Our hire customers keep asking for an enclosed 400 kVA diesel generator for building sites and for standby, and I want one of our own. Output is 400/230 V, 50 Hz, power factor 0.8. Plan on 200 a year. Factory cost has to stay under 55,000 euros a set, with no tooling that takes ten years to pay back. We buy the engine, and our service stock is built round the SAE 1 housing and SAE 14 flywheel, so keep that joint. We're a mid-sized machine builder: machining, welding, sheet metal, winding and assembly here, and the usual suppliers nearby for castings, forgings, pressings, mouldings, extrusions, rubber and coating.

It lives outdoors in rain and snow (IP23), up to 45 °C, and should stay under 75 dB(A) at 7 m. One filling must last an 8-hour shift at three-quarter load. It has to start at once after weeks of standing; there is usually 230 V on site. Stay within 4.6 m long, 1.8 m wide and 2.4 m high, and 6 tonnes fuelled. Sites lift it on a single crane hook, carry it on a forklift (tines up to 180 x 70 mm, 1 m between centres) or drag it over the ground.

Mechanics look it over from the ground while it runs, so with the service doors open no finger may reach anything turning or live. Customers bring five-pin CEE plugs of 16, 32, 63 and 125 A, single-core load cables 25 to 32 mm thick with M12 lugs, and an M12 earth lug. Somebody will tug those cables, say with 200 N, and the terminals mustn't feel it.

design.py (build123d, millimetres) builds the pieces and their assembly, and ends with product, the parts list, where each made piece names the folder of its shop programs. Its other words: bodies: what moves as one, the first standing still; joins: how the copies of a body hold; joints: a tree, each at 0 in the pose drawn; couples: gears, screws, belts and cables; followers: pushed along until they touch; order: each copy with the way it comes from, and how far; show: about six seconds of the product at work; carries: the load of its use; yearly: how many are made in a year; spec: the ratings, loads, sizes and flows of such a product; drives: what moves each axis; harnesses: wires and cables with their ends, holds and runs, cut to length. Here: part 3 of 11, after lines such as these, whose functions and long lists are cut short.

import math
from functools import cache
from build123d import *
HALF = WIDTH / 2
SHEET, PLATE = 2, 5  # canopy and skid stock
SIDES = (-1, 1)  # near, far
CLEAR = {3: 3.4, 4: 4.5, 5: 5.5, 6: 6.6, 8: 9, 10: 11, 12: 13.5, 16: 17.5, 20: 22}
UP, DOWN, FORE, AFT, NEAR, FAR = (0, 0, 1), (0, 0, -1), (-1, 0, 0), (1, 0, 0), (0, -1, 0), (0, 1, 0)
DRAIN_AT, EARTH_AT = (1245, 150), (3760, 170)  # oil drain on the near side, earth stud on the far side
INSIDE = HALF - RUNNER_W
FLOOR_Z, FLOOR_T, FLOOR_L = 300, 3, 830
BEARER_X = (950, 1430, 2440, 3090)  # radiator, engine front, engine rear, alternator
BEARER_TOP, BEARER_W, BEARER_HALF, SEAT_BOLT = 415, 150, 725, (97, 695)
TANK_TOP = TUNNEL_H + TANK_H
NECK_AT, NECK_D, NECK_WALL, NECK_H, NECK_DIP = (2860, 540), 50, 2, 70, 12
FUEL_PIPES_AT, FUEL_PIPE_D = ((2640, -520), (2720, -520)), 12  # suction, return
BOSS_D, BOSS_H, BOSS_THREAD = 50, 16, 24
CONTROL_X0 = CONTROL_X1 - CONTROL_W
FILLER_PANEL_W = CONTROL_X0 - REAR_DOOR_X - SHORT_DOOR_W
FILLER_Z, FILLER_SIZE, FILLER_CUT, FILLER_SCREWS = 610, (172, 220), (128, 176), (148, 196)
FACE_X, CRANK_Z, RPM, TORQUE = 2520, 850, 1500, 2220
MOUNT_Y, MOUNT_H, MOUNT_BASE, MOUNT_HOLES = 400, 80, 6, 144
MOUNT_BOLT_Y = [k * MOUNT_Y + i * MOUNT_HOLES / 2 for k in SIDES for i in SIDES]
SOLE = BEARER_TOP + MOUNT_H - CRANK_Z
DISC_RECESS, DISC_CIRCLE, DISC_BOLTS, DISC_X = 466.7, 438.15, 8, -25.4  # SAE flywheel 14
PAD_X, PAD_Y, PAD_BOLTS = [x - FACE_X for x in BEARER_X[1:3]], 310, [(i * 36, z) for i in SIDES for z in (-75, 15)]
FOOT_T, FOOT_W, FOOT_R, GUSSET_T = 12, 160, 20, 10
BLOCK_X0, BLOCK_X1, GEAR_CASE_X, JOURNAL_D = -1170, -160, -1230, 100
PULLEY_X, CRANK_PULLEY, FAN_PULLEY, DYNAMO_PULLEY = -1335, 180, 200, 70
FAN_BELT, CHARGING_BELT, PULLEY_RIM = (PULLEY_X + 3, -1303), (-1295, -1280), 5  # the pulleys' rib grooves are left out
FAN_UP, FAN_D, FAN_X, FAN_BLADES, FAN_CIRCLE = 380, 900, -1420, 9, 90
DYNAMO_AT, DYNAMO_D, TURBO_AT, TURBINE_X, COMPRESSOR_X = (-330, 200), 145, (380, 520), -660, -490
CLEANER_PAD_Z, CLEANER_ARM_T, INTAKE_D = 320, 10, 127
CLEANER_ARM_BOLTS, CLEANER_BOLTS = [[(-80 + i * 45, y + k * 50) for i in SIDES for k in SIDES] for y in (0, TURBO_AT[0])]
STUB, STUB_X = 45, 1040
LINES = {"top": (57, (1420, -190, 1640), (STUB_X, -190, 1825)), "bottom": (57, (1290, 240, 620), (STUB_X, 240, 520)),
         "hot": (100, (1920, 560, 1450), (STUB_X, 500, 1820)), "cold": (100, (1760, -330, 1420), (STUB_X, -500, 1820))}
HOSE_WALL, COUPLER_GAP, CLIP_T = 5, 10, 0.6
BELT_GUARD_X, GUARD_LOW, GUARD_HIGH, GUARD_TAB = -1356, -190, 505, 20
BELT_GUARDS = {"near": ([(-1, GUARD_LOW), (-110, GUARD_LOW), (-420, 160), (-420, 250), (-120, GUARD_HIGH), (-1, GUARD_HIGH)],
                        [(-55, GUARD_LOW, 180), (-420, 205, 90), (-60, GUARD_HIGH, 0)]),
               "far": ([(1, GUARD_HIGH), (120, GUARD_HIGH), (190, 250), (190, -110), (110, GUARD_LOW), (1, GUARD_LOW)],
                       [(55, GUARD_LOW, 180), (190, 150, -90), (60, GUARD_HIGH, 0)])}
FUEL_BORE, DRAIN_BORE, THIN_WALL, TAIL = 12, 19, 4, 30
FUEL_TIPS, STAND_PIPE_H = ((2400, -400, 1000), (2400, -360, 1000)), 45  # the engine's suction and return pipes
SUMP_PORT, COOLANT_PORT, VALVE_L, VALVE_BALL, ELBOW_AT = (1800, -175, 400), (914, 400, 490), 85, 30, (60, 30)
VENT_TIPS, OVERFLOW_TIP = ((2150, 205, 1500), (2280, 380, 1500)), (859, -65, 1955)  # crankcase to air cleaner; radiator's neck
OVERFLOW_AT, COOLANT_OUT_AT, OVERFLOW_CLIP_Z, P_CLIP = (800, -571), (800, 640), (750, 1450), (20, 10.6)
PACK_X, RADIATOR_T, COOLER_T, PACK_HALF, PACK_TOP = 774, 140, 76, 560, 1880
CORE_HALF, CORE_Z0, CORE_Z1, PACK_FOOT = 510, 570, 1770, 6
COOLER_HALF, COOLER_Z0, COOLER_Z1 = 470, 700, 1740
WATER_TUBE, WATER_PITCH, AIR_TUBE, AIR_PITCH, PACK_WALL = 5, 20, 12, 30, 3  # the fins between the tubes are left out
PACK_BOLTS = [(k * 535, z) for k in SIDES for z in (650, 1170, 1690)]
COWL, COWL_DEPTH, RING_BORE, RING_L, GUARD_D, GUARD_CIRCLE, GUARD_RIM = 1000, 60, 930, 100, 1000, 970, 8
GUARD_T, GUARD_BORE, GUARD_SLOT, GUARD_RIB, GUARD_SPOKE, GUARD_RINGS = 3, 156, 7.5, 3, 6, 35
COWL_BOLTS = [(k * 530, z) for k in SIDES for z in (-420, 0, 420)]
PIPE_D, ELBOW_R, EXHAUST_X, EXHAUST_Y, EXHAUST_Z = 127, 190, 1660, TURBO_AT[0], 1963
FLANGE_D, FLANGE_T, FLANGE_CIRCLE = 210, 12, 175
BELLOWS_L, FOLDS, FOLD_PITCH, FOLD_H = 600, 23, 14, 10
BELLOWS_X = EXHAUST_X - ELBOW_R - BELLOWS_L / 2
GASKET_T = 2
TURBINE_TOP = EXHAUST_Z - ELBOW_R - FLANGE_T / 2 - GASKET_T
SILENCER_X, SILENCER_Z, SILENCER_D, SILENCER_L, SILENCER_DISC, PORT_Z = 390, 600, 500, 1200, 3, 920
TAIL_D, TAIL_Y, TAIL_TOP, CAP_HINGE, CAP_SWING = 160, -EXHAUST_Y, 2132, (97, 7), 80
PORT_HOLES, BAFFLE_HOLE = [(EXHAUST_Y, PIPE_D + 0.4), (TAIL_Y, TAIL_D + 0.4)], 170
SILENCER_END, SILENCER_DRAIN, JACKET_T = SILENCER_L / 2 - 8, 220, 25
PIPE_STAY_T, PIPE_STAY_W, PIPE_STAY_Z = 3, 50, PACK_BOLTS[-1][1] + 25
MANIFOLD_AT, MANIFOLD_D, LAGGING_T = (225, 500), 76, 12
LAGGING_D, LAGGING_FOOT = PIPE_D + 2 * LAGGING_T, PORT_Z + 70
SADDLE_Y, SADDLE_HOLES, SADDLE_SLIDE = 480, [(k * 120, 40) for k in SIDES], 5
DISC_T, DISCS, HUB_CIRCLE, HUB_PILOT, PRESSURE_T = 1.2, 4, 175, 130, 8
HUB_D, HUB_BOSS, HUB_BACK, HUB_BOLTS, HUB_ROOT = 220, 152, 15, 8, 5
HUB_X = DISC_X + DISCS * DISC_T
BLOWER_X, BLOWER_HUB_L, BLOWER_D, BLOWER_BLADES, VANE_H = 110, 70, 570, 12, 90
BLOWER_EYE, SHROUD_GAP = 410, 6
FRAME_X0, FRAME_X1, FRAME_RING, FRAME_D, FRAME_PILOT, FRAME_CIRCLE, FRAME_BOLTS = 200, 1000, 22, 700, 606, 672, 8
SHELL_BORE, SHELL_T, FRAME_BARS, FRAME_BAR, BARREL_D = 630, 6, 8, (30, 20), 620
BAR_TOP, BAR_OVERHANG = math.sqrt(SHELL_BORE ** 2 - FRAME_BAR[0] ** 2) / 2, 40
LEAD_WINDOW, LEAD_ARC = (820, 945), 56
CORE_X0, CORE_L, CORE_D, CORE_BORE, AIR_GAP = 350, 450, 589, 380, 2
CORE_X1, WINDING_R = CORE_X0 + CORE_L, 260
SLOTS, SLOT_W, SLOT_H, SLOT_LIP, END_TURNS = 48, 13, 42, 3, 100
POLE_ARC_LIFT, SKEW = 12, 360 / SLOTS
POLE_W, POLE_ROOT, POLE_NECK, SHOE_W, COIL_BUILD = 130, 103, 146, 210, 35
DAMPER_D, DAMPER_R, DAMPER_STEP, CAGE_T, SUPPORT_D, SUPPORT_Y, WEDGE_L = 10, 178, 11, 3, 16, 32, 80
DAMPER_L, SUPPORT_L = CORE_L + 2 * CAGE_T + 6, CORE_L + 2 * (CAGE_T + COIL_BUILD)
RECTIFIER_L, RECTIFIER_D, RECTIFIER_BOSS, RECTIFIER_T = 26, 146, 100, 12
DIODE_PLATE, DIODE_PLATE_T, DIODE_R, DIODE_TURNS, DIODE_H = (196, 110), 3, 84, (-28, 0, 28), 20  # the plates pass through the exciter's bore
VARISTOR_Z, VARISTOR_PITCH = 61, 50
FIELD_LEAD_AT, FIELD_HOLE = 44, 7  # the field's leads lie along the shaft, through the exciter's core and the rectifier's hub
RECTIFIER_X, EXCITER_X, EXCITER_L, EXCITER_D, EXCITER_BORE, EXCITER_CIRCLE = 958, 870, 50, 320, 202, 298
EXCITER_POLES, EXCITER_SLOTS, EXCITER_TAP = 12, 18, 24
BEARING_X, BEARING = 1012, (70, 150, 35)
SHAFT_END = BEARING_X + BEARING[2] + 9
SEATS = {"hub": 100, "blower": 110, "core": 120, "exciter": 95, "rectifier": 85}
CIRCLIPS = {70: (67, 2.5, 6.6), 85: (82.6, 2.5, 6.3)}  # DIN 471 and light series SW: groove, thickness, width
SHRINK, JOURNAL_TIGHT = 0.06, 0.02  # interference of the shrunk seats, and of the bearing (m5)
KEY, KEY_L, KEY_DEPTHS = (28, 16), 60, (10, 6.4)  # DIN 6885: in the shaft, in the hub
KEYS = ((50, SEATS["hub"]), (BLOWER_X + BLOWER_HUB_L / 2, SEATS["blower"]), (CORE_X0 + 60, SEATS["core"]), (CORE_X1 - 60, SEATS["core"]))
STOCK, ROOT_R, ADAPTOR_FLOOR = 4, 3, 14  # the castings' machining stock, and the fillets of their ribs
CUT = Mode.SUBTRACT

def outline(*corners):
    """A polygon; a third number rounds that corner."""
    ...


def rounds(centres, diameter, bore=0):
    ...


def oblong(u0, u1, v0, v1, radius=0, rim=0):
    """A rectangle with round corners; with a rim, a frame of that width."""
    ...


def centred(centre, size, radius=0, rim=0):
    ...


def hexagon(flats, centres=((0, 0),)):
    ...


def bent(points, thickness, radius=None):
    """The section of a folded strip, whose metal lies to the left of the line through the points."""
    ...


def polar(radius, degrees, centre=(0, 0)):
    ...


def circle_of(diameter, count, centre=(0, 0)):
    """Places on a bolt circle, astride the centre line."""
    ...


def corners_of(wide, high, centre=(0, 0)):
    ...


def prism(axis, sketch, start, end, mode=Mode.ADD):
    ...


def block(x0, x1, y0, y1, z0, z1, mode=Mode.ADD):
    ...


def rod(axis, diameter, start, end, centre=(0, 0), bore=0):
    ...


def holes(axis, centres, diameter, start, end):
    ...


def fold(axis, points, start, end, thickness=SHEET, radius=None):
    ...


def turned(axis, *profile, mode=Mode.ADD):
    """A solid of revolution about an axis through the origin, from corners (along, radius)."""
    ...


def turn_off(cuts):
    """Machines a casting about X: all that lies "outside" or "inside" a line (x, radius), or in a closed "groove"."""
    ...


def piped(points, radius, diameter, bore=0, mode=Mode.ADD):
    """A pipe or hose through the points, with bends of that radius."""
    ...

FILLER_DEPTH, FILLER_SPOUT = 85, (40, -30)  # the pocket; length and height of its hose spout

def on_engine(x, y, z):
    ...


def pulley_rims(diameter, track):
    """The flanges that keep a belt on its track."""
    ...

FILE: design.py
def make_fuel_filters():
    """Water separator, fine filter and priming pump on one head, with the engine's suction and return pipes."""
    with BuildPart() as part:
        block(-960, -850, -240, -150, 320, 380)
        prism("Z", oblong(-1030, -780, -340, -225, 25), 330, 380)
        prism("Z", rounds([(-968, -285), (-842, -285)], 106), 100, 330)
        fillet(part.edges().group_by(Axis.Z)[0], 14)
        rod("Z", 34, 380, 425, (-905, -305))
        tips = [on_engine(*tip) for tip in FUEL_TIPS]
        block(BLOCK_X1 - 8, BLOCK_X1, tips[0][1] - 15, -215, tips[0][2] - 12, tips[0][2] + 12)
        holes("X", [tip[1:] for tip in tips], FUEL_BORE - 1, BLOCK_X1 - 8, BLOCK_X1)
        for (x, y, z), port, drop in zip(tips, (-305, -265), (-730, -690)):
            piped([(-785, port, 355), (drop, port, 355), (drop, y, z), (x, y, z)], 30, FUEL_BORE, FUEL_BORE - 3)
    return part.part


MODULE_PLUG = (-280, -235, 290)


def make_engine_module():
    with BuildPart() as part:
        block(-480, -370, -215, -150, 230, 380)
        prism("Y", oblong(-570, MODULE_PLUG[0], 190, 420, 15), -255, -215)
        for z in range(235, 380, 20):  # cooling fins
            block(-545, -305, -263, -255, z - 2, z + 2)
        prism("Y", hexagon(13, corners_of(260, 200, (-425, 305))), -260, -255)
        prism("X", centred((-235, 350), (32, 70), 6), -592, -570)  # plug and loom of the injectors and sensors
        piped([(-590, -235, 350), (-622, -235, 350), (-622, -150, 350)], 22, 20)
        deutsch_socket(Plane(MODULE_PLUG, x_dir=UP, z_dir=AFT).location, 6)
    return part.part


def make_fan_hub():
    back = GEAR_CASE_X - 55.1
    with BuildPart() as part:
        turned("X", (FAN_X - 6, 0), (FAN_X - 6, 25), (FAN_X, 25), (FAN_X, 60), (PULLEY_X, 60), (PULLEY_X, FAN_PULLEY / 2), (-1300, FAN_PULLEY / 2),
               (-1300, 50),
               (back, 50), (back, 25.05), (PULLEY_X - 1, 25.05), (PULLEY_X - 1, 0))
        pulley_rims(FAN_PULLEY, FAN_BELT)
        holes("X", circle_of(FAN_CIRCLE, 6), 10, FAN_X, FAN_X + 26)
    return part.part


def make_cooling_fan():
    middle = FAN_X - 20
    with BuildPart() as part:
        rod("X", 280, middle - 40, middle + 40)
        blade = outline((-50, 110), (50, 110), (78, FAN_D / 2 - 4, 25), (-78, FAN_D / 2 - 4, 25))
        for k in range(FAN_BLADES):
            extrude(Pos(middle, 0, 0) * Rot(k * 360 / FAN_BLADES, 0, 0) * Rot(0, 0, 30) * Plane.YZ.location * blade, amount=2.5, both=True)
        holes("X", [(0, 0)], 220, FAN_X, middle + 40)
        holes("X", [(0, 0)], 220, middle - 40, FAN_X - 6)
        holes("X", [(0, 0)], 50.1, FAN_X - 6, FAN_X)
        holes("X", circle_of(FAN_CIRCLE, 6), CLEAR[10], FAN_X - 6, FAN_X)
    return part.part


def belt(centre, diameter, x0, x1):
    """A ribbed belt from the crankshaft's pulley to another."""
    span, bearing = math.hypot(*centre), math.degrees(math.atan2(centre[1], centre[0]))
    wrap = math.degrees(math.acos((CRANK_PULLEY - diameter) / 2 / span))
    for thick, mode in ((4, Mode.ADD), (0, CUT)):
        a, b = CRANK_PULLEY / 2 + thick, diameter / 2 + thick
        with BuildSketch() as loop:
            with BuildLine():
                first = ThreePointArc(polar(a, bearing + wrap), polar(a, bearing + 180), polar(a, bearing - wrap))
                second = ThreePointArc(polar(b, bearing - wrap, centre), polar(b, bearing, centre), polar(b, bearing + wrap, centre))
                Line(first @ 1, second @ 0)
                Line(second @ 1, first @ 0)
            make_face()
        prism("X", loop.sketch, x0, x1, mode)


def make_fan_belt():
    with BuildPart() as part:
        belt((0, FAN_UP), FAN_PULLEY, *FAN_BELT)
    return part.part


def make_charging_belt():
    with BuildPart() as part:
        belt(DYNAMO_AT, DYNAMO_PULLEY, *CHARGING_BELT)
    return part.part


def belt_guard_bolts():
    return [polar(GUARD_TAB, 90 + turn, (y, z)) for _, tabs in BELT_GUARDS.values() for y, z, turn in tabs]


def belt_band(side):
    line, tabs = BELT_GUARDS[side]
    fold("X", line, BELT_GUARD_X, GEAR_CASE_X - 3 * SHEET)
    tab = Plane.XZ * bent([(GEAR_CASE_X - 10, 0), (GEAR_CASE_X, 0), (GEAR_CASE_X, GUARD_TAB + 14)], SHEET)
    for y, z, turn in tabs:
        extrude(Pos(0, y, z) * Rot(turn, 0, 0) * tab, amount=20, both=True)
    holes("X", belt_guard_bolts(), CLEAR[8], GEAR_CASE_X - SHEET, GEAR_CASE_X)


def belt_cover(side, *fields):
    """Lies inside its band. Fields (y, lowest, highest) of slots let the fan's air reach the belts."""
    first, *corners, last = BELT_GUARDS[side][0]
    with BuildSketch(mode=Mode.PRIVATE) as face:
        add(outline(first, *[(*corner, SHEET) for corner in corners], last))
        add(rounds([(0, FAN_UP)], 136), mode=CUT)
        with Locations(*[(y, z) for y, low, high in fields for z in range(low, high + 1, 20)]):
            SlotOverall(110, 8, mode=CUT)
    prism("X", face.sketch, BELT_GUARD_X, BELT_GUARD_X + SHEET)


def make_near_belt_band():
    with BuildPart() as part:
        belt_band("near")
    return part.part


def make_far_belt_band():
    with BuildPart() as part:
        belt_band("far")
    return part.part


def make_near_belt_cover():
    with BuildPart() as part:
        belt_cover("near", (-95, -100, 260), (-235, 80, 300))
    return part.part


def make_far_belt_cover():
    with BuildPart() as part:
        belt_cover("far", (95, -100, 260))
    return part.part


def make_engine_foot():
    with BuildPart() as part:
        fold("X", [(PAD_Y, 50), (PAD_Y, SOLE), (MOUNT_Y + 55, SOLE)], -FOOT_W / 2, FOOT_W / 2, FOOT_T, FOOT_R)
        holes("Y", PAD_BOLTS, CLEAR[16], PAD_Y, PAD_Y + FOOT_T)
        holes("Z", [(0, MOUNT_Y)], CLEAR[16], SOLE, SOLE + FOOT_T)
    return part.part


def make_foot_gusset():
    y, z = PAD_Y + FOOT_T, SOLE + FOOT_T
    with BuildPart() as part:
        prism("X", outline((y, z + FOOT_R), (y + FOOT_R, z), (MOUNT_Y + 45, z), (MOUNT_Y + 45, z + 20), (y + 15, -40), (y, -40)), -GUSSET_T / 2,
              GUSSET_T / 2)
    return part.part


def make_mount():
    with BuildPart() as part:
        prism("Z", centred((0, 0), (116, MOUNT_HOLES + 40), 20), 0, MOUNT_BASE)
        turned("Z", (MOUNT_BASE, 0), (MOUNT_BASE, 55), (45, 42), (45, 52), (MOUNT_H, 50, 8), (MOUNT_H, 0))
        holes("Z", [(0, 0)], 16, MOUNT_H - 30, MOUNT_H)
        holes("Z", [(0, k * MOUNT_HOLES / 2) for k in SIDES], CLEAR[12], 0, MOUNT_BASE)
    return part.part


def make_cleaner_arm():
    with BuildPart() as part:
        prism("Z", oblong(BLOCK_X1 + 10, -10, -80, TURBO_AT[0] + 80, 15), 0, CLEANER_ARM_T)
        holes("Z", CLEANER_ARM_BOLTS + CLEANER_BOLTS, CLEAR[10], 0, CLEANER_ARM_T)
    return part.part


INTAKE_X0, INTAKE_X1 = COMPRESSOR_X + 58, -203


def make_air_cleaner():
    r, foot = INTAKE_D / 2, CLEANER_PAD_Z + CLEANER_ARM_T - TURBO_AT[1]
    with BuildPart() as part:
        turned("X", (-245, r - 3), (-245, r), (-200, r), (-200, 170, 20), (200, 170), (200, 178), (225, 178), (270, 150, 20), (270, 0), (-190, 0),
               (-190, r - 3))
        rod("Z", 150, 0, 230, (100, 0))
        holes("Z", [(100, 0)], 144, 175, 230)
        block(BLOCK_X1 + 10, -10, -75, 75, foot, -120)
        holes("Z", CLEANER_ARM_BOLTS, 10, foot, foot + 22)
        x, _, z = on_engine(*VENT_TIPS[1])
        rod("X", DRAIN_BORE, x, -200, (0, z - TURBO_AT[1]), DRAIN_BORE - 4)
    return part.part


# ---------------------------------------------------------------- Cooling
def make_radiator():
    """Coolant falls from the top tank through flat tubes; the fan's air passes between them."""
    back, neck = PACK_X + RADIATOR_T, (OVERFLOW_TIP[0], 0)
    with BuildPart() as part:
        for z0, z1 in ((BEARER_TOP + 45, CORE_Z0), (CORE_Z1, PACK_TOP)):
            prism("Y", oblong(PACK_X, back, z0, z1, 5, PACK_WALL), -CORE_HALF, CORE_HALF)
        with Locations((PACK_X + RADIATOR_T / 2, 0, (CORE_Z0 + CORE_Z1) / 2)), GridLocations(0, WATER_PITCH, 1, 2 * CORE_HALF // WATER_PITCH - 1):
            Box(RADIATOR_T - 20, WATER_TUBE, CORE_Z1 - CORE_Z0)
            Box(RADIATOR_T - 22, WATER_TUBE - 2, CORE_Z1 - CORE_Z0 + 2 * PACK_WALL, mode=CUT)
        for k in SIDES:
            block(PACK_X, back, k * CORE_HALF, k * PACK_HALF, BEARER_TOP, PACK_TOP)
            block(PACK_X, BEARER_X[0] + 40, k * 300, k * PACK_HALF, BEARER_TOP, BEARER_TOP + PACK_FOOT)
        rod("Z", 56, PACK_TOP, PACK_TOP + 90, neck)
        rod("Z", 78, PACK_TOP + 90, PACK_TOP + 108, neck)  # pressure cap, 70 kPa
        for bore, _, (x, y, z) in (LINES["top"], LINES["bottom"]):
            rod("X", bore, back, x, (y, z))
            holes("X", [(y, z)], bore - 4, back - PACK_WALL, x)
        holes("Z", [neck], 44, PACK_TOP - PACK_WALL, PACK_TOP + 60)
        rod("X", BOSS_THREAD + 12, back - 18, back, COOLANT_PORT[1:])
        holes("Z", [(BEARER_X[0], y) for y in MOUNT_BOLT_Y], CLEAR[12], BEARER_TOP, BEARER_TOP + PACK_FOOT)
        holes("X", PACK_BOLTS, 8, PACK_X, PACK_X + 20)
        rod("Y", FUEL_BORE, OVERFLOW_TIP[1], 0, OVERFLOW_TIP[::2], FUEL_BORE - 3)
        holes("X", [COOLANT_PORT[1:]], BOSS_THREAD, back - 30, back)
        holes("Y", [(OVERFLOW_AT[0] + P_CLIP[0], z) for z in OVERFLOW_CLIP_Z], 6, -PACK_HALF, 14 - PACK_HALF)
    return part.part


COWL_X = PACK_X + RADIATOR_T + COOLER_T


def make_charge_cooler():
    """Charge air crosses from tank to tank through flat tubes. Aprons close the radiator's face round the cowl, so that no hot air returns."""
    front, half, neck, wall, fan = COWL_X - COOLER_T, COOLER_HALF, COOLER_HALF - 35, PACK_WALL, CRANK_Z + FAN_UP
    tank = [(half, COOLER_Z0), (PACK_HALF, COOLER_Z0), (PACK_HALF, PACK_TOP, 20), (neck, PACK_TOP, 20), (neck, CORE_Z1), (half, COOLER_Z1)]
    room = [(half + wall, COOLER_Z0 + wall), (half + 50, COOLER_Z0 + wall), (half + 50, COOLER_Z1 - 40), (PACK_HALF - wall, COOLER_Z1),
            (PACK_HALF - wall, PACK_TOP - wall, 20 - wall), (neck + wall, PACK_TOP - wall, 20 - wall), (neck + wall, CORE_Z1 + wall),
            (half + wall, COOLER_Z1 + wall)]
    with BuildPart() as part:
        prism("X", oblong(-CORE_HALF - SHEET, CORE_HALF + SHEET, CORE_Z0 - SHEET, CORE_Z1 + SHEET), front, COWL_X)
        prism("X", oblong(-CORE_HALF, CORE_HALF, CORE_Z0, CORE_Z1), front, COWL_X - SHEET, CUT)
        prism("X", centred((0, fan), (2 * half, COWL - 2 * SHEET)), front, COWL_X, CUT)
        for k, (bore, _, (x, y, z)) in zip(SIDES, (LINES["cold"], LINES["hot"])):
            prism("X", outline(*[(k * c[0], *c[1:]) for c in tank]), front, COWL_X)
            prism("X", outline(*[(k * c[0], *c[1:]) for c in room]), front + wall, COWL_X - wall, CUT)
            rod("X", bore, COWL_X, x, (y, z))
            holes("X", [(y, z)], bore - 6, COWL_X - wall, x)
        with Locations(*[(front + COOLER_T / 2, 0, z) for z in range(COOLER_Z0 + AIR_PITCH, COOLER_Z1, AIR_PITCH)]):
            Box(COOLER_T - 12, 2 * half, AIR_TUBE)
            Box(COOLER_T - 14, 2 * (half + wall), AIR_TUBE - 2, mode=CUT)
        holes("X", [(y, fan + z) for y, z in COWL_BOLTS], 8, COWL_X - 20, COWL_X)
    return part.part


def make_fan_cowl():
    half, zone = COWL / 2, 2 * SHEET
    with BuildPart() as part:
        fold("Z", [(SHEET, -half - 50), (SHEET, -half), (COWL_DEPTH, -half), (COWL_DEPTH, half), (SHEET, half), (SHEET, half + 50)], zone - half,
             half - zone)
        fold("Y", [(0, -half), (COWL_DEPTH, -half), (COWL_DEPTH, half), (0, half)], zone - half, half - zone)
        holes("X", [(0, 0)], RING_BORE, 0, COWL_DEPTH)
        holes("X", COWL_BOLTS, CLEAR[8], 0, SHEET)
    return part.part


def make_fan_ring():
    with BuildPart() as part:
        rod("X", RING_BORE + 2 * SHEET, 0, RING_L, bore=RING_BORE)
    return part.part


def guard_bolts():
    return [polar(GUARD_CIRCLE / 2, half + turn) for half in (0, 180) for turn in (-60, -20, 20, 60)]


def make_guard_rim():
    with BuildPart() as part:
        rod("X", GUARD_D, -GUARD_RIM, 0, bore=RING_BORE + 2 * SHEET + 0.4)
        holes("X", guard_bolts(), 8, -GUARD_RIM, 0)
    return part.part


def make_fan_guard():
    """One half. Its slots keep fingers out; its bore leaves the hub room to rock with the engine, and lies behind the belt guard."""
    radii = [RING_BORE / 2 - 5 - k * (GUARD_SLOT + GUARD_RIB) for k in range(GUARD_RINGS)]
    with BuildPart() as part:
        rod("X", GUARD_D, 0, GUARD_T, bore=GUARD_BORE)
        block(0, GUARD_T, -GUARD_D, 1, -GUARD_D, GUARD_D, CUT)
        with BuildSketch(mode=Mode.PRIVATE) as slots:
            for radius in radii:
                Circle(radius)
                Circle(radius - GUARD_SLOT, mode=CUT)
            for turn in range(0, 180, 30):
                Rectangle(GUARD_D, 22 if turn == 90 else GUARD_SPOKE, rotation=turn, mode=CUT)
            with PolarLocations(radii[20] - GUARD_SLOT - GUARD_RIB / 2, 12, 15):  # short spokes halve the outer ribs
                Rectangle(GUARD_D / 2, GUARD_RIB, align=(Align.MIN, Align.CENTER), mode=CUT)
            Rectangle(GUARD_D, GUARD_D, align=(Align.MAX, Align.CENTER), mode=CUT)
        holes("X", guard_bolts(), CLEAR[8], 0, GUARD_T)
        prism("X", slots.sketch, 0, GUARD_T, CUT)
    return part.part


def line_path(line, lap, lead):
    """From the cooling pack to the engine; a lap below zero stops short of the stubs."""
    _, (x1, y1, z1), (x0, y0, z0) = LINES[line]
    return [(x0 - lap, y0, z0), (x0 + lead[0], y0, z0), (x1 - lead[1], y1, z1), (x1 + lap, y1, z1)]


def make_top_hose():
    with BuildPart() as part:
        piped(line_path("top", STUB - 3, (150, 60)), 80, LINES["top"][0] + 2 * HOSE_WALL, LINES["top"][0])
    return part.part


def make_bottom_hose():
    with BuildPart() as part:
        piped(line_path("bottom", STUB - 3, (50, 50)), 80, LINES["bottom"][0] + 2 * HOSE_WALL, LINES["bottom"][0])
    return part.part


def make_hot_air_pipe():
    with BuildPart() as part:
        piped(line_path("hot", -COUPLER_GAP, (170, 330)), 200, LINES["hot"][0], LINES["hot"][0] - 4)
    return part.part


def make_cold_air_pipe():
    with BuildPart() as part:
        piped(line_path("cold", -COUPLER_GAP, (170, 170)), 200, LINES["cold"][0], LINES["cold"][0] - 4)
    return part.part


def make_air_coupler():
    half = STUB - 3 + COUPLER_GAP / 2
    with BuildPart() as part:
        rod("X", LINES["hot"][0] + 2 * HOSE_WALL, -half, half, bore=LINES["hot"][0])
    return part.part


def make_intake_hose():
    with BuildPart() as part:
        rod("X", INTAKE_D + 2 * HOSE_WALL, INTAKE_X0, INTAKE_X1, bore=INTAKE_D)
    return part.part


SPOUT = (CONTROL_X0 - FILLER_PANEL_W / 2, HALF - FILLER_DEPTH, FILLER_Z + FILLER_SPOUT[1])


def make_filler_hose():
    x, y, z = SPOUT
    with BuildPart() as part:
        piped([(x, y - 3, z), (x, y - 115, z), (*NECK_AT, z - 90), (*NECK_AT, TANK_TOP + NECK_H - 40)], 70, NECK_D + 2 * HOSE_WALL, NECK_D)
    return part.part


def hose_clip(bore, wall=HOSE_WALL):
    r = bore / 2 + wall
    rod("X", 2 * (r + CLIP_T), -6, 6, bore=2 * r)
    worm = 10 if bore > DRAIN_BORE else 4
    rod("Y", worm, -1.2 * worm, 1.2 * worm, (0, r + worm / 2 + 0.2))


def make_coolant_clip():
    with BuildPart() as part:
        hose_clip(LINES["top"][0])
    return part.part


def make_air_clip():
    with BuildPart() as part:
        hose_clip(LINES["hot"][0])
    return part.part


def make_intake_clip():
    with BuildPart() as part:
        hose_clip(INTAKE_D)
    return part.part


def make_filler_clip():
    with BuildPart() as part:
        hose_clip(NECK_D)
    return part.part


# ---------------------------------------------------------------- Fuel lines, drains and vents
def fuel_way(k):
    (x, y, z), tank = FUEL_TIPS[k], FUEL_PIPES_AT[k]
    return [(x - TAIL, y, z), (tank[0], y, z), (*tank, 600), (*tank, TANK_TOP + BOSS_H + STAND_PIPE_H - TAIL)]


def oil_drain_way():
    """Under the batteries, and down between tank and runner to the outlet in the skid's side."""
    (x, y, z), gap, low = SUMP_PORT, BOSS_H + ELBOW_AT[1] - INSIDE, DRAIN_AT[1]
    return [(x, y - VALVE_L + TAIL, z), (x, y - 150, z), (x, gap, z - 20), (x - 230, gap, low), (DRAIN_AT[0] + ELBOW_AT[0] - TAIL, gap, low)]


def coolant_drain_way():
    (x, y, z), turn = COOLANT_PORT, COOLANT_PORT[0] + 200
    return [(x + VALVE_L - TAIL, y, z), (turn, y, z), (turn, COOLANT_OUT_AT[1], z - 30), (*COOLANT_OUT_AT, z - 30), (*COOLANT_OUT_AT, FLOOR_Z - 80)]


def overflow_way():
    x, y, z = OVERFLOW_TIP
    return [(x, y + TAIL, z), (x, y - 100, z), (*OVERFLOW_AT, z), (*OVERFLOW_AT, FLOOR_Z - 80)]


def vent_way():
    (x0, y0, z), (x1, y1, _) = VENT_TIPS
    return [(x0, y0 - TAIL, z), (x0, y1, z), (x1 + TAIL, y1, z)]


def thin_hose(way, bore, radius):
    piped(way, radius, bore + 2 * THIN_WALL, bore)


def make_suction_hose():
    with BuildPart() as part:
        thin_hose(fuel_way(0), FUEL_BORE, 200)
    return part.part


def make_return_hose():
    with BuildPart() as part:
        thin_hose(fuel_way(1), FUEL_BORE, 200)
    return part.part


def make_oil_drain_hose():
    with BuildPart() as part:
        thin_hose(oil_drain_way(), DRAIN_BORE, 130)
    return part.part


def make_coolant_drain_hose():
    with BuildPart() as part:
        thin_hose(coolant_drain_way(), DRAIN_BORE, 100)
    return part.part


def make_overflow_hose():
    with BuildPart() as part:
        thin_hose(overflow_way(), FUEL_BORE, 70)
    return part.part


def make_vent_hose():
    with BuildPart() as part:
        thin_hose(vent_way(), DRAIN_BORE, 120)
    return part.part


def make_fuel_clip():
    with BuildPart() as part:
        hose_clip(FUEL_BORE, THIN_WALL)
    return part.part


def make_drain_clip():
    with BuildPart() as part:
        hose_clip(DRAIN_BORE, THIN_WALL)
    return part.part


def make_p_clip():
    bore = FUEL_BORE + 2 * THIN_WALL
    with BuildPart() as part:
        block(-8, 8, -9, P_CLIP[0], 0, CLIP_T)
        rod("X", 2 * P_CLIP[1], -8, 8, P_CLIP)
        holes("X", [P_CLIP], bore, -8, 8)
        holes("Z", [(0, 0)], CLEAR[6], 0, CLIP_T)
    return part.part


def make_drain_valve():
    with BuildPart() as part:
        turned("Z", (-12, 0), (-12, BOSS_THREAD / 2), (0, BOSS_THREAD / 2), (0, 18), (12, 18), (12, 20), (50, 20, 4), (50, DRAIN_BORE / 2),
               (VALVE_L, DRAIN_BORE / 2), (VALVE_L, 0))
        prism("Z", hexagon(41), 0, 12)
        rod("Y", 20, 0, 30, (0, VALVE_BALL))
        holes("Z", [(0, 0)], DRAIN_BORE - 4, -12, VALVE_L)
        holes("Y", [(0, VALVE_BALL)], 10.1, 0, 30)
        with Locations((0, 0, VALVE_BALL)):
            Sphere(14.05, mode=CUT)
    return part.part


def make_drain_lever():
    """Ball, stem and lever, shut."""
    with BuildPart() as part:
        Sphere(14, rotation=(0, 90, 0))
        rod("Y", 10, 0, 31)
        prism("Y", oblong(-10, 85, -9, 9, 6), 30.1, 33)
        holes("X", [(0, 0)], DRAIN_BORE - 4, -14, 14)
    return part.part


def make_drain_elbow():
    tip, rise = ELBOW_AT
    with BuildPart() as part:
        rod("Z", BOSS_THREAD, -12, 0)
        prism("Z", hexagon(32), 0, 10)
        prism("Z", centred((0, 0), (26, 26), 5), 10, rise + 13)
        rod("X", DRAIN_BORE, 0, tip, (0, rise))
        holes("Z", [(0, 0)], DRAIN_BORE - 3, -12, rise + 9)
        holes("X", [(0, rise)], DRAIN_BORE - 4, 0, tip)
    return part.part


# ---------------------------------------------------------------- Exhaust
def exhaust_tube(length, diameter=PIPE_D):
    rod("Z", diameter, 0, length, bore=diameter - 2 * SHEET)


def make_exhaust_flange():
    with BuildPart() as part:
        rod("Z", FLANGE_D, 0, FLANGE_T, bore=PIPE_D + 0.4)
        holes("Z", circle_of(FLANGE_CIRCLE, 4), CLEAR[12], 0, FLANGE_T)
    return part.part


def make_exhaust_gasket():
    with BuildPart() as part:
        rod("Z", FLANGE_D, 0, GASKET_T, bore=PIPE_D)
        holes("Z", circle_of(FLANGE_CIRCLE, 4), CLEAR[12], 0, GASKET_T)
    return part.part


def make_bellows():
    r, half = PIPE_D / 2, BELLOWS_L / 2
    crests = [(k - (FOLDS - 1) / 2) * FOLD_PITCH for k in range(FOLDS)]
    folds = [c for x in crests for c in ((x - 5, r), (x - 4, r + FOLD_H, 3), (x + 4, r + FOLD_H, 3), (x + 5, r))]
    with BuildPart() as part:
        turned("X", (-half, r - SHEET), (-half, r), *folds, (half, r), (half, r - SHEET))
    return part.part


def make_exhaust_elbow():
    with BuildPart() as part:
        revolve(rounds([(ELBOW_R, 0)], PIPE_D, PIPE_D - 2 * SHEET), Axis((0, 0, 0), NEAR), 90)
    return part.part


def make_exhaust_run():
    with BuildPart() as part:
        exhaust_tube(EXHAUST_X - SILENCER_X - 2 * ELBOW_R - BELLOWS_L)
    return part.part


def make_down_pipe():
    with BuildPart() as part:
        exhaust_tube(EXHAUST_Z - ELBOW_R - PORT_Z - FLANGE_T / 2)
    return part.part


def make_tail_pipe():
    with BuildPart() as part:
        exhaust_tube(TAIL_TOP - SILENCER_Z, TAIL_D)
    return part.part


def make_silencer_port():
    with BuildPart() as part:
        exhaust_tube(PORT_Z - GASKET_T - FLANGE_T / 2 - SILENCER_Z)
    return part.part


def pipe_stay(y, diameter):
    """A leaf from an upright pipe to the radiator's frame: it steadies the pipe, and bends as that grows upward."""
    face, (bolt_y, bolt_z), half = PACK_X - SHEET, PACK_BOLTS[-1], PIPE_STAY_W / 2
    bolt_y, root = math.copysign(bolt_y, y), face - 30
    fold("Y", [(face, bolt_z - 20), (face, PIPE_STAY_Z), (root, PIPE_STAY_Z)], bolt_y - half, bolt_y + half, PIPE_STAY_T)
    prism("Z", outline((root, bolt_y - half), (root, bolt_y + half), (SILENCER_X, y + 45), (SILENCER_X, y - 45)), PIPE_STAY_Z - PIPE_STAY_T, PIPE_STAY_Z)
    holes("Z", [(SILENCER_X, y)], diameter, PIPE_STAY_Z - PIPE_STAY_T, PIPE_STAY_Z)
    holes("X", [(bolt_y, bolt_z)], CLEAR[8], face - PIPE_STAY_T, face)


def make_down_pipe_stay():
    with BuildPart() as part:
        pipe_stay(EXHAUST_Y, PIPE_D)
    return part.part


def make_tail_pipe_stay():
    with BuildPart() as part:
        pipe_stay(TAIL_Y, TAIL_D)
    return part.part


def stay_slit(y):
    block(SILENCER_X + 20, SILENCER_X + TAIL_D, y - 70, y + 70, PIPE_STAY_Z - PIPE_STAY_T - 1, PIPE_STAY_Z + 1, CUT)


def make_lagging():
    """Wound over the whole pipe, from the turbine's flange to the silencer's; it lies loosely on the crests of the bellows."""
    at, reach, low, high = (EXHAUST_X, EXHAUST_Y), FOLDS * FOLD_PITCH / 2, TURBINE_TOP - 18, TURBINE_TOP + GASKET_T + FLANGE_T + 10
    way = [(*at, TURBINE_TOP), (*at, EXHAUST_Z), (SILENCER_X, EXHAUST_Y, EXHAUST_Z), (SILENCER_X, EXHAUST_Y, LAGGING_FOOT)]
    with BuildPart() as part:
        piped(way, ELBOW_R, LAGGING_D)
        rod("X", LAGGING_D + 2 * FOLD_H, BELLOWS_X - reach - 6, BELLOWS_X + reach + 6, (EXHAUST_Y, EXHAUST_Z))
        rod("Z", FLANGE_D + 2 * LAGGING_T, low, high + LAGGING_T, at)
        piped(way, ELBOW_R, PIPE_D, mode=CUT)
        holes("X", [(EXHAUST_Y, EXHAUST_Z)], PIPE_D + 2 * FOLD_H + 1, BELLOWS_X - reach, BELLOWS_X + reach)
        holes("Z", [at], FLANGE_D + 1, low, high)
        stay_slit(EXHAUST_Y)
    return part.part

def make_silencer_jacket():
    """Covers the drum, its ends and the tail pipe, and so keeps their heat off the canopy's foam."""
    axis, half, top = (SILENCER_X, SILENCER_Z), SILENCER_L / 2, TAIL_TOP - 70
    with BuildPart() as part:
        rod("Y", SILENCER_D + 2 * JACKET_T, -half - JACKET_T, half + JACKET_T, axis)
        rod("Z", TAIL_D + 2 * LAGGING_T, SILENCER_Z, top, (SILENCER_X, TAIL_Y))
        holes("Y", [axis], SILENCER_D, -half, half)
        holes("Y", [(SILENCER_X, SILENCER_Z - SILENCER_DRAIN)], BOSS_D + 4, -half - JACKET_T, half + JACKET_T)
        for y, d in PORT_HOLES:
            holes("Z", [(SILENCER_X, y)], d, SILENCER_Z, top)
        for k in SIDES:
            block(SILENCER_X - 190, SILENCER_X + 190, k * (SADDLE_Y - 1), k * (SADDLE_Y + PLATE + 1), FLOOR_Z, SILENCER_Z - 178, CUT)
        stay_slit(TAIL_Y)
    return part.part


def make_silencer_strap():
    with BuildPart() as part:
        hose_clip(SILENCER_D, JACKET_T)
    return part.part


def make_lagging_clip():
    with BuildPart() as part:
        hose_clip(LAGGING_D - 2 * HOSE_WALL)
    return part.part


def make_jacket_strap():
    with BuildPart() as part:
        hose_clip(MANIFOLD_D + 2 * (LAGGING_T - HOSE_WALL))
    return part.part


def make_silencer_shell():
    with BuildPart() as part:
        rod("Y", SILENCER_D, -SILENCER_L / 2, SILENCER_L / 2, bore=SILENCER_D - 2 * SHEET)
        for y, d in PORT_HOLES:
            holes("Z", [(0, y)], d, 0, SILENCER_D)
    return part.part


def make_silencer_end():
    with BuildPart() as part:
        rod("Y", SILENCER_D - 2 * SHEET - 0.4, -SILENCER_DISC / 2, SILENCER_DISC / 2)
        holes("Y", [(0, -SILENCER_DRAIN)], BOSS_THREAD + 2, -SILENCER_DISC, SILENCER_DISC)  # condensate drain
    return part.part


def make_silencer_baffle():
    with BuildPart() as part:
        rod("Y", SILENCER_D - 2 * SHEET - 0.4, -SILENCER_DISC / 2, SILENCER_DISC / 2)
        holes("Y", [(k * 130, 0) for k in SIDES], BAFFLE_HOLE, -SILENCER_DISC, SILENCER_DISC)
        holes("Y", [polar(SILENCER_D / 2 - SHEET, turn) for turn in range(0, 360, 90)], 20, -SILENCER_DISC, SILENCER_DISC)  # let condensate pass
    return part.part


def make_saddle():
    """Its slots let it slide outward as the drum grows; the lock nuts are set to 20 N m only."""
    high = SILENCER_Z - FLOOR_Z
    with BuildPart() as part:
        fold("X", [(0, high - 180), (0, 0), (70, 0)], -185, 185, PLATE)
        holes("Y", [(0, high)], SILENCER_D, 0, PLATE)
        with BuildSketch(), Locations(*[(x, y - SADDLE_SLIDE / 2) for x, y in SADDLE_HOLES]):
            SlotCenterToCenter(SADDLE_SLIDE, CLEAR[12], rotation=90)
        extrude(amount=PLATE, mode=CUT)
    return part.part


def make_rain_cap_collar():
    x, z = CAP_HINGE
    with BuildPart() as part:
        rod("Z", TAIL_D + 5, -35, -5, bore=TAIL_D)
        for k in SIDES:
            prism("Y", outline((TAIL_D / 2, -35), (x + 8, -35), (x + 8, z + 8, 6), (x - 7, z + 8, 6), (x - 7, -5), (TAIL_D / 2, -5)), k * 4.1, k * 7)
        rod("Y", 6, -7, 7, CAP_HINGE)
    return part.part


def make_rain_cap_flap():
    x, z = CAP_HINGE
    with BuildPart() as part:
        rod("Z", TAIL_D + 12, 0, SHEET)
        block(-10, x + 34, -4, 4, SHEET, z + 6)
        holes("Y", [CAP_HINGE], 6.2, -4, 4)
    return part.part


# ---------------------------------------------------------------- Alternator
def around(count, start=0.0):
    return [Rot(start + k * 360 / count, 0, 0) for k in range(count)]


def starred(sketch, count):
    """A sketch repeated round the origin."""
    with BuildSketch() as star:
        with PolarLocations(0, count):
            add(sketch)
    return star.sketch


def keyway(diameter, x0, x1):
    block(x0, x1, -KEY[0] / 2, KEY[0] / 2, 0, diameter / 2 + KEY_DEPTHS[1], CUT)


def shaft_line(stock=0):
    """Corners (x, radius). Each seat has a lead-in at its free end and a relief at its shoulder; `stock` is left on it for grinding."""
    def seat(d, free, shoulder):
        r, k = d / 2, math.copysign(1, shoulder - free)
        return [(free, r - 1), (free + 3 * k * (1 + stock), r + stock), (shoulder - (2.5 + 1.5 * (1 + stock / 0.4)) * k, r + stock),
                (shoulder - 2.5 * k, r - 0.4), (shoulder, r - 0.4)][::int(k)]

    def grooved(d, tight, free, shoulder, width):
        (floor, thick, _), line, x = CIRCLIPS[d], seat(d + tight, free, shoulder), shoulder + width
        top = line[2][1]
        return [*line[:3], (x, top), (x, floor / 2), (x + thick + 0.15, floor / 2), (x + thick + 0.15, top), *line[3:]]

    collar_x, collar = BLOWER_X + BLOWER_HUB_L, SEATS["core"] / 2 + 7
    return [*seat(SEATS["hub"] + SHRINK, HUB_X + 4, BLOWER_X), *seat(SEATS["blower"] + SHRINK, BLOWER_X, collar_x), (collar_x, collar),
            (CORE_X0, collar),
            *seat(SEATS["core"] + SHRINK, CORE_X1 + 5, CORE_X0), (EXCITER_X, SEATS["core"] / 2 + SHRINK / 2 - 1),
            *seat(SEATS["exciter"] + SHRINK, EXCITER_X + EXCITER_L + 5, EXCITER_X), (RECTIFIER_X, SEATS["exciter"] / 2 + SHRINK / 2 - 1),
            *grooved(SEATS["rectifier"], SHRINK, RECTIFIER_X + RECTIFIER_L + 12, RECTIFIER_X, RECTIFIER_L),
            (BEARING_X, SEATS["rectifier"] / 2 + SHRINK / 2 - 1),
            *grooved(BEARING[0], JOURNAL_TIGHT, SHAFT_END, BEARING_X, BEARING[2])]


def centre_holes():
    """DIN 332 A 6.3, in both ends of the shaft."""
    return [[(x, 0), (x, 6.6), (x + k * 6, 3.15), (x + k * 12, 3.15), (x + k * 12, 0)] for x, k in ((HUB_X + 4, 1), (SHAFT_END, -1))]


def make_shaft():
    line = shaft_line()
    with BuildPart() as part:
        turned("X", (line[0][0], 0), *line, (line[-1][0], 0))
        turn_off([("groove", hole) for hole in centre_holes()])
        for x, seat in KEYS:
            prism("Z", centred((x, 0), (KEY_L, KEY[0]), KEY[0] / 2 - 0.1), seat / 2 - KEY_DEPTHS[0], seat, CUT)
    return part.part


def circlip(d):
    groove, thick, wide = CIRCLIPS[d]
    lugs = [(k * 7, groove / 2 + 5) for k in SIDES]
    rod("X", groove + 2 * wide - 3, 0, thick, (0, -1.5))
    prism("X", rounds(lugs, 9), 0, thick)
    holes("X", [(0, 0)], groove, 0, thick)
    holes("X", lugs, 3, 0, thick)
    block(0, thick, -3, 3, 0, d, CUT)


def make_bearing_circlip():
    with BuildPart() as part:
        circlip(BEARING[0])
    return part.part


def make_rectifier_circlip():
    with BuildPart() as part:
        circlip(SEATS["rectifier"])
    return part.part


def make_key():
    with BuildPart() as part:
        prism("Z", centred((0, 0), (KEY_L, KEY[0]), KEY[0] / 2 - 0.1), 0, KEY[1])
    return part.part


def make_drive_hub():
    bore, pilot, rim, boss = SEATS["hub"] / 2, HUB_PILOT / 2 - 0.05, HUB_D / 2, HUB_BOSS / 2
    with BuildPart() as part:
        turned("X", (DISC_X + 1, bore), (DISC_X, bore + 1), (DISC_X, pilot - 0.5), (DISC_X + 0.5, pilot), (HUB_X, pilot), (HUB_X, rim - 1),
               (HUB_X + 1, rim), (HUB_BACK - 1, rim), (HUB_BACK, rim - 1),
               (HUB_BACK, boss, HUB_ROOT), (BLOWER_X - 1, boss), (BLOWER_X, boss - 1), (BLOWER_X, bore + 1), (BLOWER_X - 1, bore))
        keyway(SEATS["hub"], DISC_X, BLOWER_X)
        holes("X", circle_of(HUB_CIRCLE, HUB_BOLTS), 16, HUB_X, HUB_BACK + HUB_ROOT)
    return part.part


def make_pressure_plate():
    """Clamps the pack of discs to the hub."""
    with BuildPart() as part:
        rod("X", HUB_D, -PRESSURE_T, 0, bore=HUB_PILOT + 1)
        holes("X", circle_of(HUB_CIRCLE, HUB_BOLTS), CLEAR[16], -PRESSURE_T, 0)
    return part.part


def make_coupling_disc():
    """SAE disc 14."""
    with BuildPart() as part:
        rod("X", DISC_RECESS - 0.1, 0, DISC_T, bore=HUB_PILOT)
        holes("X", circle_of(DISC_CIRCLE, DISC_BOLTS), CLEAR[12], 0, DISC_T)
        holes("X", circle_of(HUB_CIRCLE, HUB_BOLTS), 16.5, 0, DISC_T)
    return part.part


def blower_casting():
    """Parted at its flat back; the web thickens toward the hub, which feeds it."""
    x, tip, back, top, bore = BLOWER_X, BLOWER_D / 2, BLOWER_X - STOCK, BLOWER_X + BLOWER_HUB_L + STOCK, SEATS["blower"] / 2 - STOCK
    with BuildPart(mode=Mode.PRIVATE) as vane:
        prism("Z", outline((x + 4, -5.5), (x + 4, 5.5), (x + VANE_H, 3, 2), (x + VANE_H, -3, 2)), 160, tip)
        prism("Y", outline((x, 170), (x, tip - 4), (x + VANE_H + 4, tip - 7), (x + VANE_H + 4, 200)), -10, 10, Mode.INTERSECT)
    with BuildPart(mode=Mode.PRIVATE) as wheel:
        turned("X", (back, bore - 3), (back, tip + STOCK + 0.5), (x + 6, tip + STOCK), (x + 14, 85, 10), (top, 82), (top, bore))
        add([turn * vane.part for turn in around(BLOWER_BLADES)])
        fillet(wheel.edges(Select.NEW), ROOT_R)
    add(wheel.part)


def blower_cuts():
    x0, x1, tip, bore, air = BLOWER_X, BLOWER_X + BLOWER_HUB_L, BLOWER_D / 2, SEATS["blower"] / 2, 3 * STOCK
    return [("outside", [(x0 - air, tip), (x1 + air, tip)]),
            ("inside", [(x0 - air, bore + 1), (x0, bore + 1), (x0 + 1, bore), (x1 - 1, bore), (x1, bore + 1), (x1 + air, bore + 1)]),
            ("groove", [(x0 - air, bore), (x0, bore), (x0, tip + air), (x0 - air, tip + air)]),
            ("groove", [(x1, bore), (x1 + air, bore), (x1 + air, 100), (x1, 100)])]


def make_blower():
    with BuildPart() as part:
        blower_casting()
        turn_off(blower_cuts())
        keyway(SEATS["blower"], BLOWER_X, BLOWER_X + BLOWER_HUB_L)
    return part.part


def damper_places():
    return [polar(DAMPER_R, 90 * pole + k * DAMPER_STEP) for pole in range(4) for k in range(-2, 3)]


def support_places():
    height = POLE_NECK + SUPPORT_D / 2
    return corners_of(2 * SUPPORT_Y, 2 * height) + corners_of(2 * height, 2 * SUPPORT_Y)


def pole_star(neck, diameter, bore, x0, x1, play=0.2):
    """Four salient poles, with the holes of the damper bars and the coil supports."""
    side = [(neck / 2, 0), (neck / 2, POLE_NECK), (SHOE_W / 2, POLE_NECK), (SHOE_W / 2, CORE_BORE)]
    with BuildSketch(mode=Mode.PRIVATE) as pole:
        add(outline(*side, *[(-y, z) for y, z in side[::-1]]))
        add(rounds([(0, POLE_ARC_LIFT)], diameter - 2 * POLE_ARC_LIFT), mode=Mode.INTERSECT)
    prism("X", starred(pole.sketch, 4), x0, x1)
    holes("X", [(0, 0)], bore, x0, x1)
    holes("X", damper_places(), DAMPER_D + 0.2, x0, x1)
    holes("X", support_places(), SUPPORT_D + play, x0, x1)


def make_rotor_core(bore=SEATS["core"]):
    with BuildPart() as part:
        pole_star(POLE_W, CORE_BORE - 2 * AIR_GAP, bore, CORE_X0, CORE_X1)
        keyway(SEATS["core"], CORE_X0, CORE_X1)
    return part.part


def make_cage_plate():
    """Shorts the damper bars at one end of the core; narrower than the poles, so that the coils clear it."""
    with BuildPart() as part:
        pole_star(POLE_W - 2 * CAGE_T, CORE_BORE - 2 * AIR_GAP - 1, SEATS["core"] + 18, 0, CAGE_T, play=1)
    return part.part


def make_damper_bar():
    with BuildPart() as part:
        rod("X", DAMPER_D, -DAMPER_L / 2, DAMPER_L / 2)
    return part.part


def make_coil_support():
    """Holds a field coil's end turns against the spin."""
    with BuildPart() as part:
        rod("X", SUPPORT_D, -SUPPORT_L / 2, SUPPORT_L / 2)
    return part.part


def wedge_section():
    """Outline and hollow: it bears on two neighbouring coils, under the tips of their poles."""
    side, top = POLE_W / 2 + COIL_BUILD, POLE_NECK
    return ([(side, side + 6), (side + 6, side), (top, side), (top, side + 10), (side + 10, top), (side, top)],
            [(side + 6, side + 9), (side + 9, side + 6), (top - 7, side + 6), (top - 7, side + 9), (side + 9, top - 7), (side + 6, top - 7)])


def make_coil_wedge():
    with BuildPart() as part:
        for corners, mode in zip(wedge_section(), (Mode.ADD, CUT)):
            prism("X", outline(*corners), -WEDGE_L / 2, WEDGE_L / 2, mode)
    return part.part


def make_field_coil():
    with BuildPart() as part:
        prism("Z", centred((0, 0), (SUPPORT_L, POLE_W + 2 * COIL_BUILD), COIL_BUILD + CAGE_T, COIL_BUILD), POLE_ROOT, POLE_NECK)
    return part.part


BRIDGE_SCREWS = corners_of(VARISTOR_PITCH, 2 * VARISTOR_Z)
FIELD_HOLES = corners_of(2 * FIELD_LEAD_AT, 2 * FIELD_LEAD_AT)


def make_rectifier_hub():
    """Insulates the two diode plates from the shaft and from each other."""
    bore = SEATS["rectifier"] / 2
    with BuildPart() as part:
        turned("X", (1, bore), (0, bore + 1), (0, RECTIFIER_D / 2), (RECTIFIER_T, RECTIFIER_D / 2), (RECTIFIER_T, RECTIFIER_BOSS / 2, 3),
               (RECTIFIER_L, RECTIFIER_BOSS / 2), (RECTIFIER_L, bore))
        holes("X", BRIDGE_SCREWS, 6, 0, RECTIFIER_T)
        holes("X", FIELD_HOLES, FIELD_HOLE + 3, 0, RECTIFIER_T)
    return part.part


def make_diode_plate():
    """One pole of the bridge, and the sink of its three diodes."""
    with BuildPart() as part:
        prism("X", rounds([(0, 0)], *DIODE_PLATE), 0, DIODE_PLATE_T)
        block(0, DIODE_PLATE_T, -CORE_BORE, 8, -CORE_BORE, CORE_BORE, CUT)
        holes("X", BRIDGE_SCREWS + [polar(DIODE_R, turn) for turn in DIODE_TURNS], CLEAR[6], 0, DIODE_PLATE_T)
        holes("X", [(FIELD_LEAD_AT, -FIELD_LEAD_AT)], 4, 0, DIODE_PLATE_T)  # a field lead's ferrule passes here, and is soldered from behind
    return part.part


def stud_diode():
    """Case DO-5."""
    rod("Z", 6, -11, 0)
    prism("Z", hexagon(17), 0, 4)
    turned("Z", (4, 0), (4, 7), (11, 7, 2), (11, 0))
    block(-3, 3, -1, 1, 11, DIODE_H)


def make_forward_diode():
    with BuildPart() as part:
        stud_diode()
    return part.part


def make_reverse_diode():
    with BuildPart() as part:
        stud_diode()
    return part.part


def make_varistor():
    """Its two tabs bridge the diode plates."""
    with BuildPart() as part:
        rod("X", 34, 0.5, 9, (0, 8))
        for k in SIDES:
            prism("X", oblong(k * 10, k * (VARISTOR_PITCH / 2 + 7), -7, 7, 2), 0, 1)
        holes("X", [(k * VARISTOR_PITCH / 2, 0) for k in SIDES], CLEAR[6], 0, 1)
    return part.part


ARMATURE_SLOT = (-6, 6, 74, 97)


def make_exciter_rotor(bore=SEATS["exciter"]):
    with BuildPart() as part:
        rod("X", EXCITER_BORE - 2, EXCITER_X, EXCITER_X + EXCITER_L, bore=bore)
        holes("X", FIELD_HOLES, FIELD_HOLE, EXCITER_X, EXCITER_X + EXCITER_L)
        for slot in (oblong(*ARMATURE_SLOT), oblong(-1.5, 1.5, 90, EXCITER_BORE)):
            prism("X", starred(slot, EXCITER_SLOTS), EXCITER_X, EXCITER_X + EXCITER_L, CUT)
    return part.part


def make_armature_winding():
    with BuildPart() as part:
        for x in (EXCITER_X - 22, EXCITER_X + EXCITER_L + 4):
            turned("X", (x, 71, 5), (x, 99, 5), (x + 18, 99, 5), (x + 18, 71, 5))
        prism("X", starred(oblong(*ARMATURE_SLOT), EXCITER_SLOTS), EXCITER_X - 10, EXCITER_X + EXCITER_L + 10)
    return part.part


def make_exciter_stator():
    with BuildPart() as part:
        rod("X", EXCITER_D, EXCITER_X, EXCITER_X + EXCITER_L, bore=276)
        prism("X", starred(outline((-19, 95), (19, 95), (19, 107), (11, 107), (11, 142), (-11, 142), (-11, 107), (-19, 107)), EXCITER_POLES),
              EXCITER_X, EXCITER_X + EXCITER_L)
        holes("X", [(0, 0)], EXCITER_BORE, EXCITER_X, EXCITER_X + EXCITER_L)
        holes("X", circle_of(EXCITER_CIRCLE, 4), CLEAR[8], EXCITER_X, EXCITER_X + EXCITER_L)
    return part.part


def make_exciter_coil():
    with BuildPart() as part:
        prism("Z", centred((0, 0), (EXCITER_L + 28, 46), 14, 12), 107, 132)
    return part.part


def stator_slot():
    return oblong(-SLOT_W / 2, SLOT_W / 2, CORE_BORE / 2 + SLOT_LIP, CORE_BORE / 2 + SLOT_LIP + SLOT_H)


def bar_section():
    return centred((0, BAR_TOP - FRAME_BAR[1] / 2), FRAME_BAR)


def make_stator_core():
    """Stacked with a skew; core and winding are drawn with straight slots"""
    with BuildPart() as part:
        rod("X", CORE_D, CORE_X0, CORE_X1, bore=CORE_BORE)
        for slot in (stator_slot(), oblong(-2, 2, CORE_BORE / 2 - 1, CORE_BORE / 2 + 10)):
            prism("X", starred(slot, SLOTS), CORE_X0, CORE_X1, CUT)
    return part.part


def make_stator_winding():
    inner, outer = CORE_BORE / 2 + 2, WINDING_R
    with BuildPart() as part:
        for x, k in ((CORE_X0, -1), (CORE_X1, 1)):
            turned("X", (x + k * 20, inner), (x + k * 20, outer, 15), (x + k * END_TURNS, outer, 25), (x + k * END_TURNS, inner, 25))
        prism("X", starred(stator_slot(), SLOTS), CORE_X0 - 20, CORE_X1 + 20)
    return part.part


def make_frame_shell():
    with BuildPart() as part:
        rod("X", SHELL_BORE + 2 * SHELL_T, FRAME_X0 + FRAME_RING, FRAME_X1 - FRAME_RING, bore=SHELL_BORE)
        revolve(Rot(90 - LEAD_ARC / 2, 0, 0) * oblong(*LEAD_WINDOW, CORE_D / 2, FRAME_D / 2), Axis.X, LEAD_ARC, mode=CUT)  # the leads rise into the terminal box
    return part.part


def make_frame_ring():
    """Welded on with stock; the faces and pilots of both rings are then turned on a mandrel in the core's bore, and tapped."""
    with BuildPart() as part:
        turned("X", (0, FRAME_PILOT / 2), (0, FRAME_D / 2), (FRAME_RING, FRAME_D / 2), (FRAME_RING, FRAME_PILOT / 2 + 1),
               (FRAME_RING - 1, FRAME_PILOT / 2))
        holes("X", circle_of(FRAME_CIRCLE, FRAME_BOLTS), 12, 0, FRAME_RING)
    return part.part


def make_air_baffle():
    """Shrouds the blower's vanes, so that it draws only through its eye: along the back of the core and over the end turns."""
    with BuildPart() as part:
        rod("X", FRAME_PILOT - 0.4, 0, SHEET, bore=BLOWER_EYE)
    return part.part
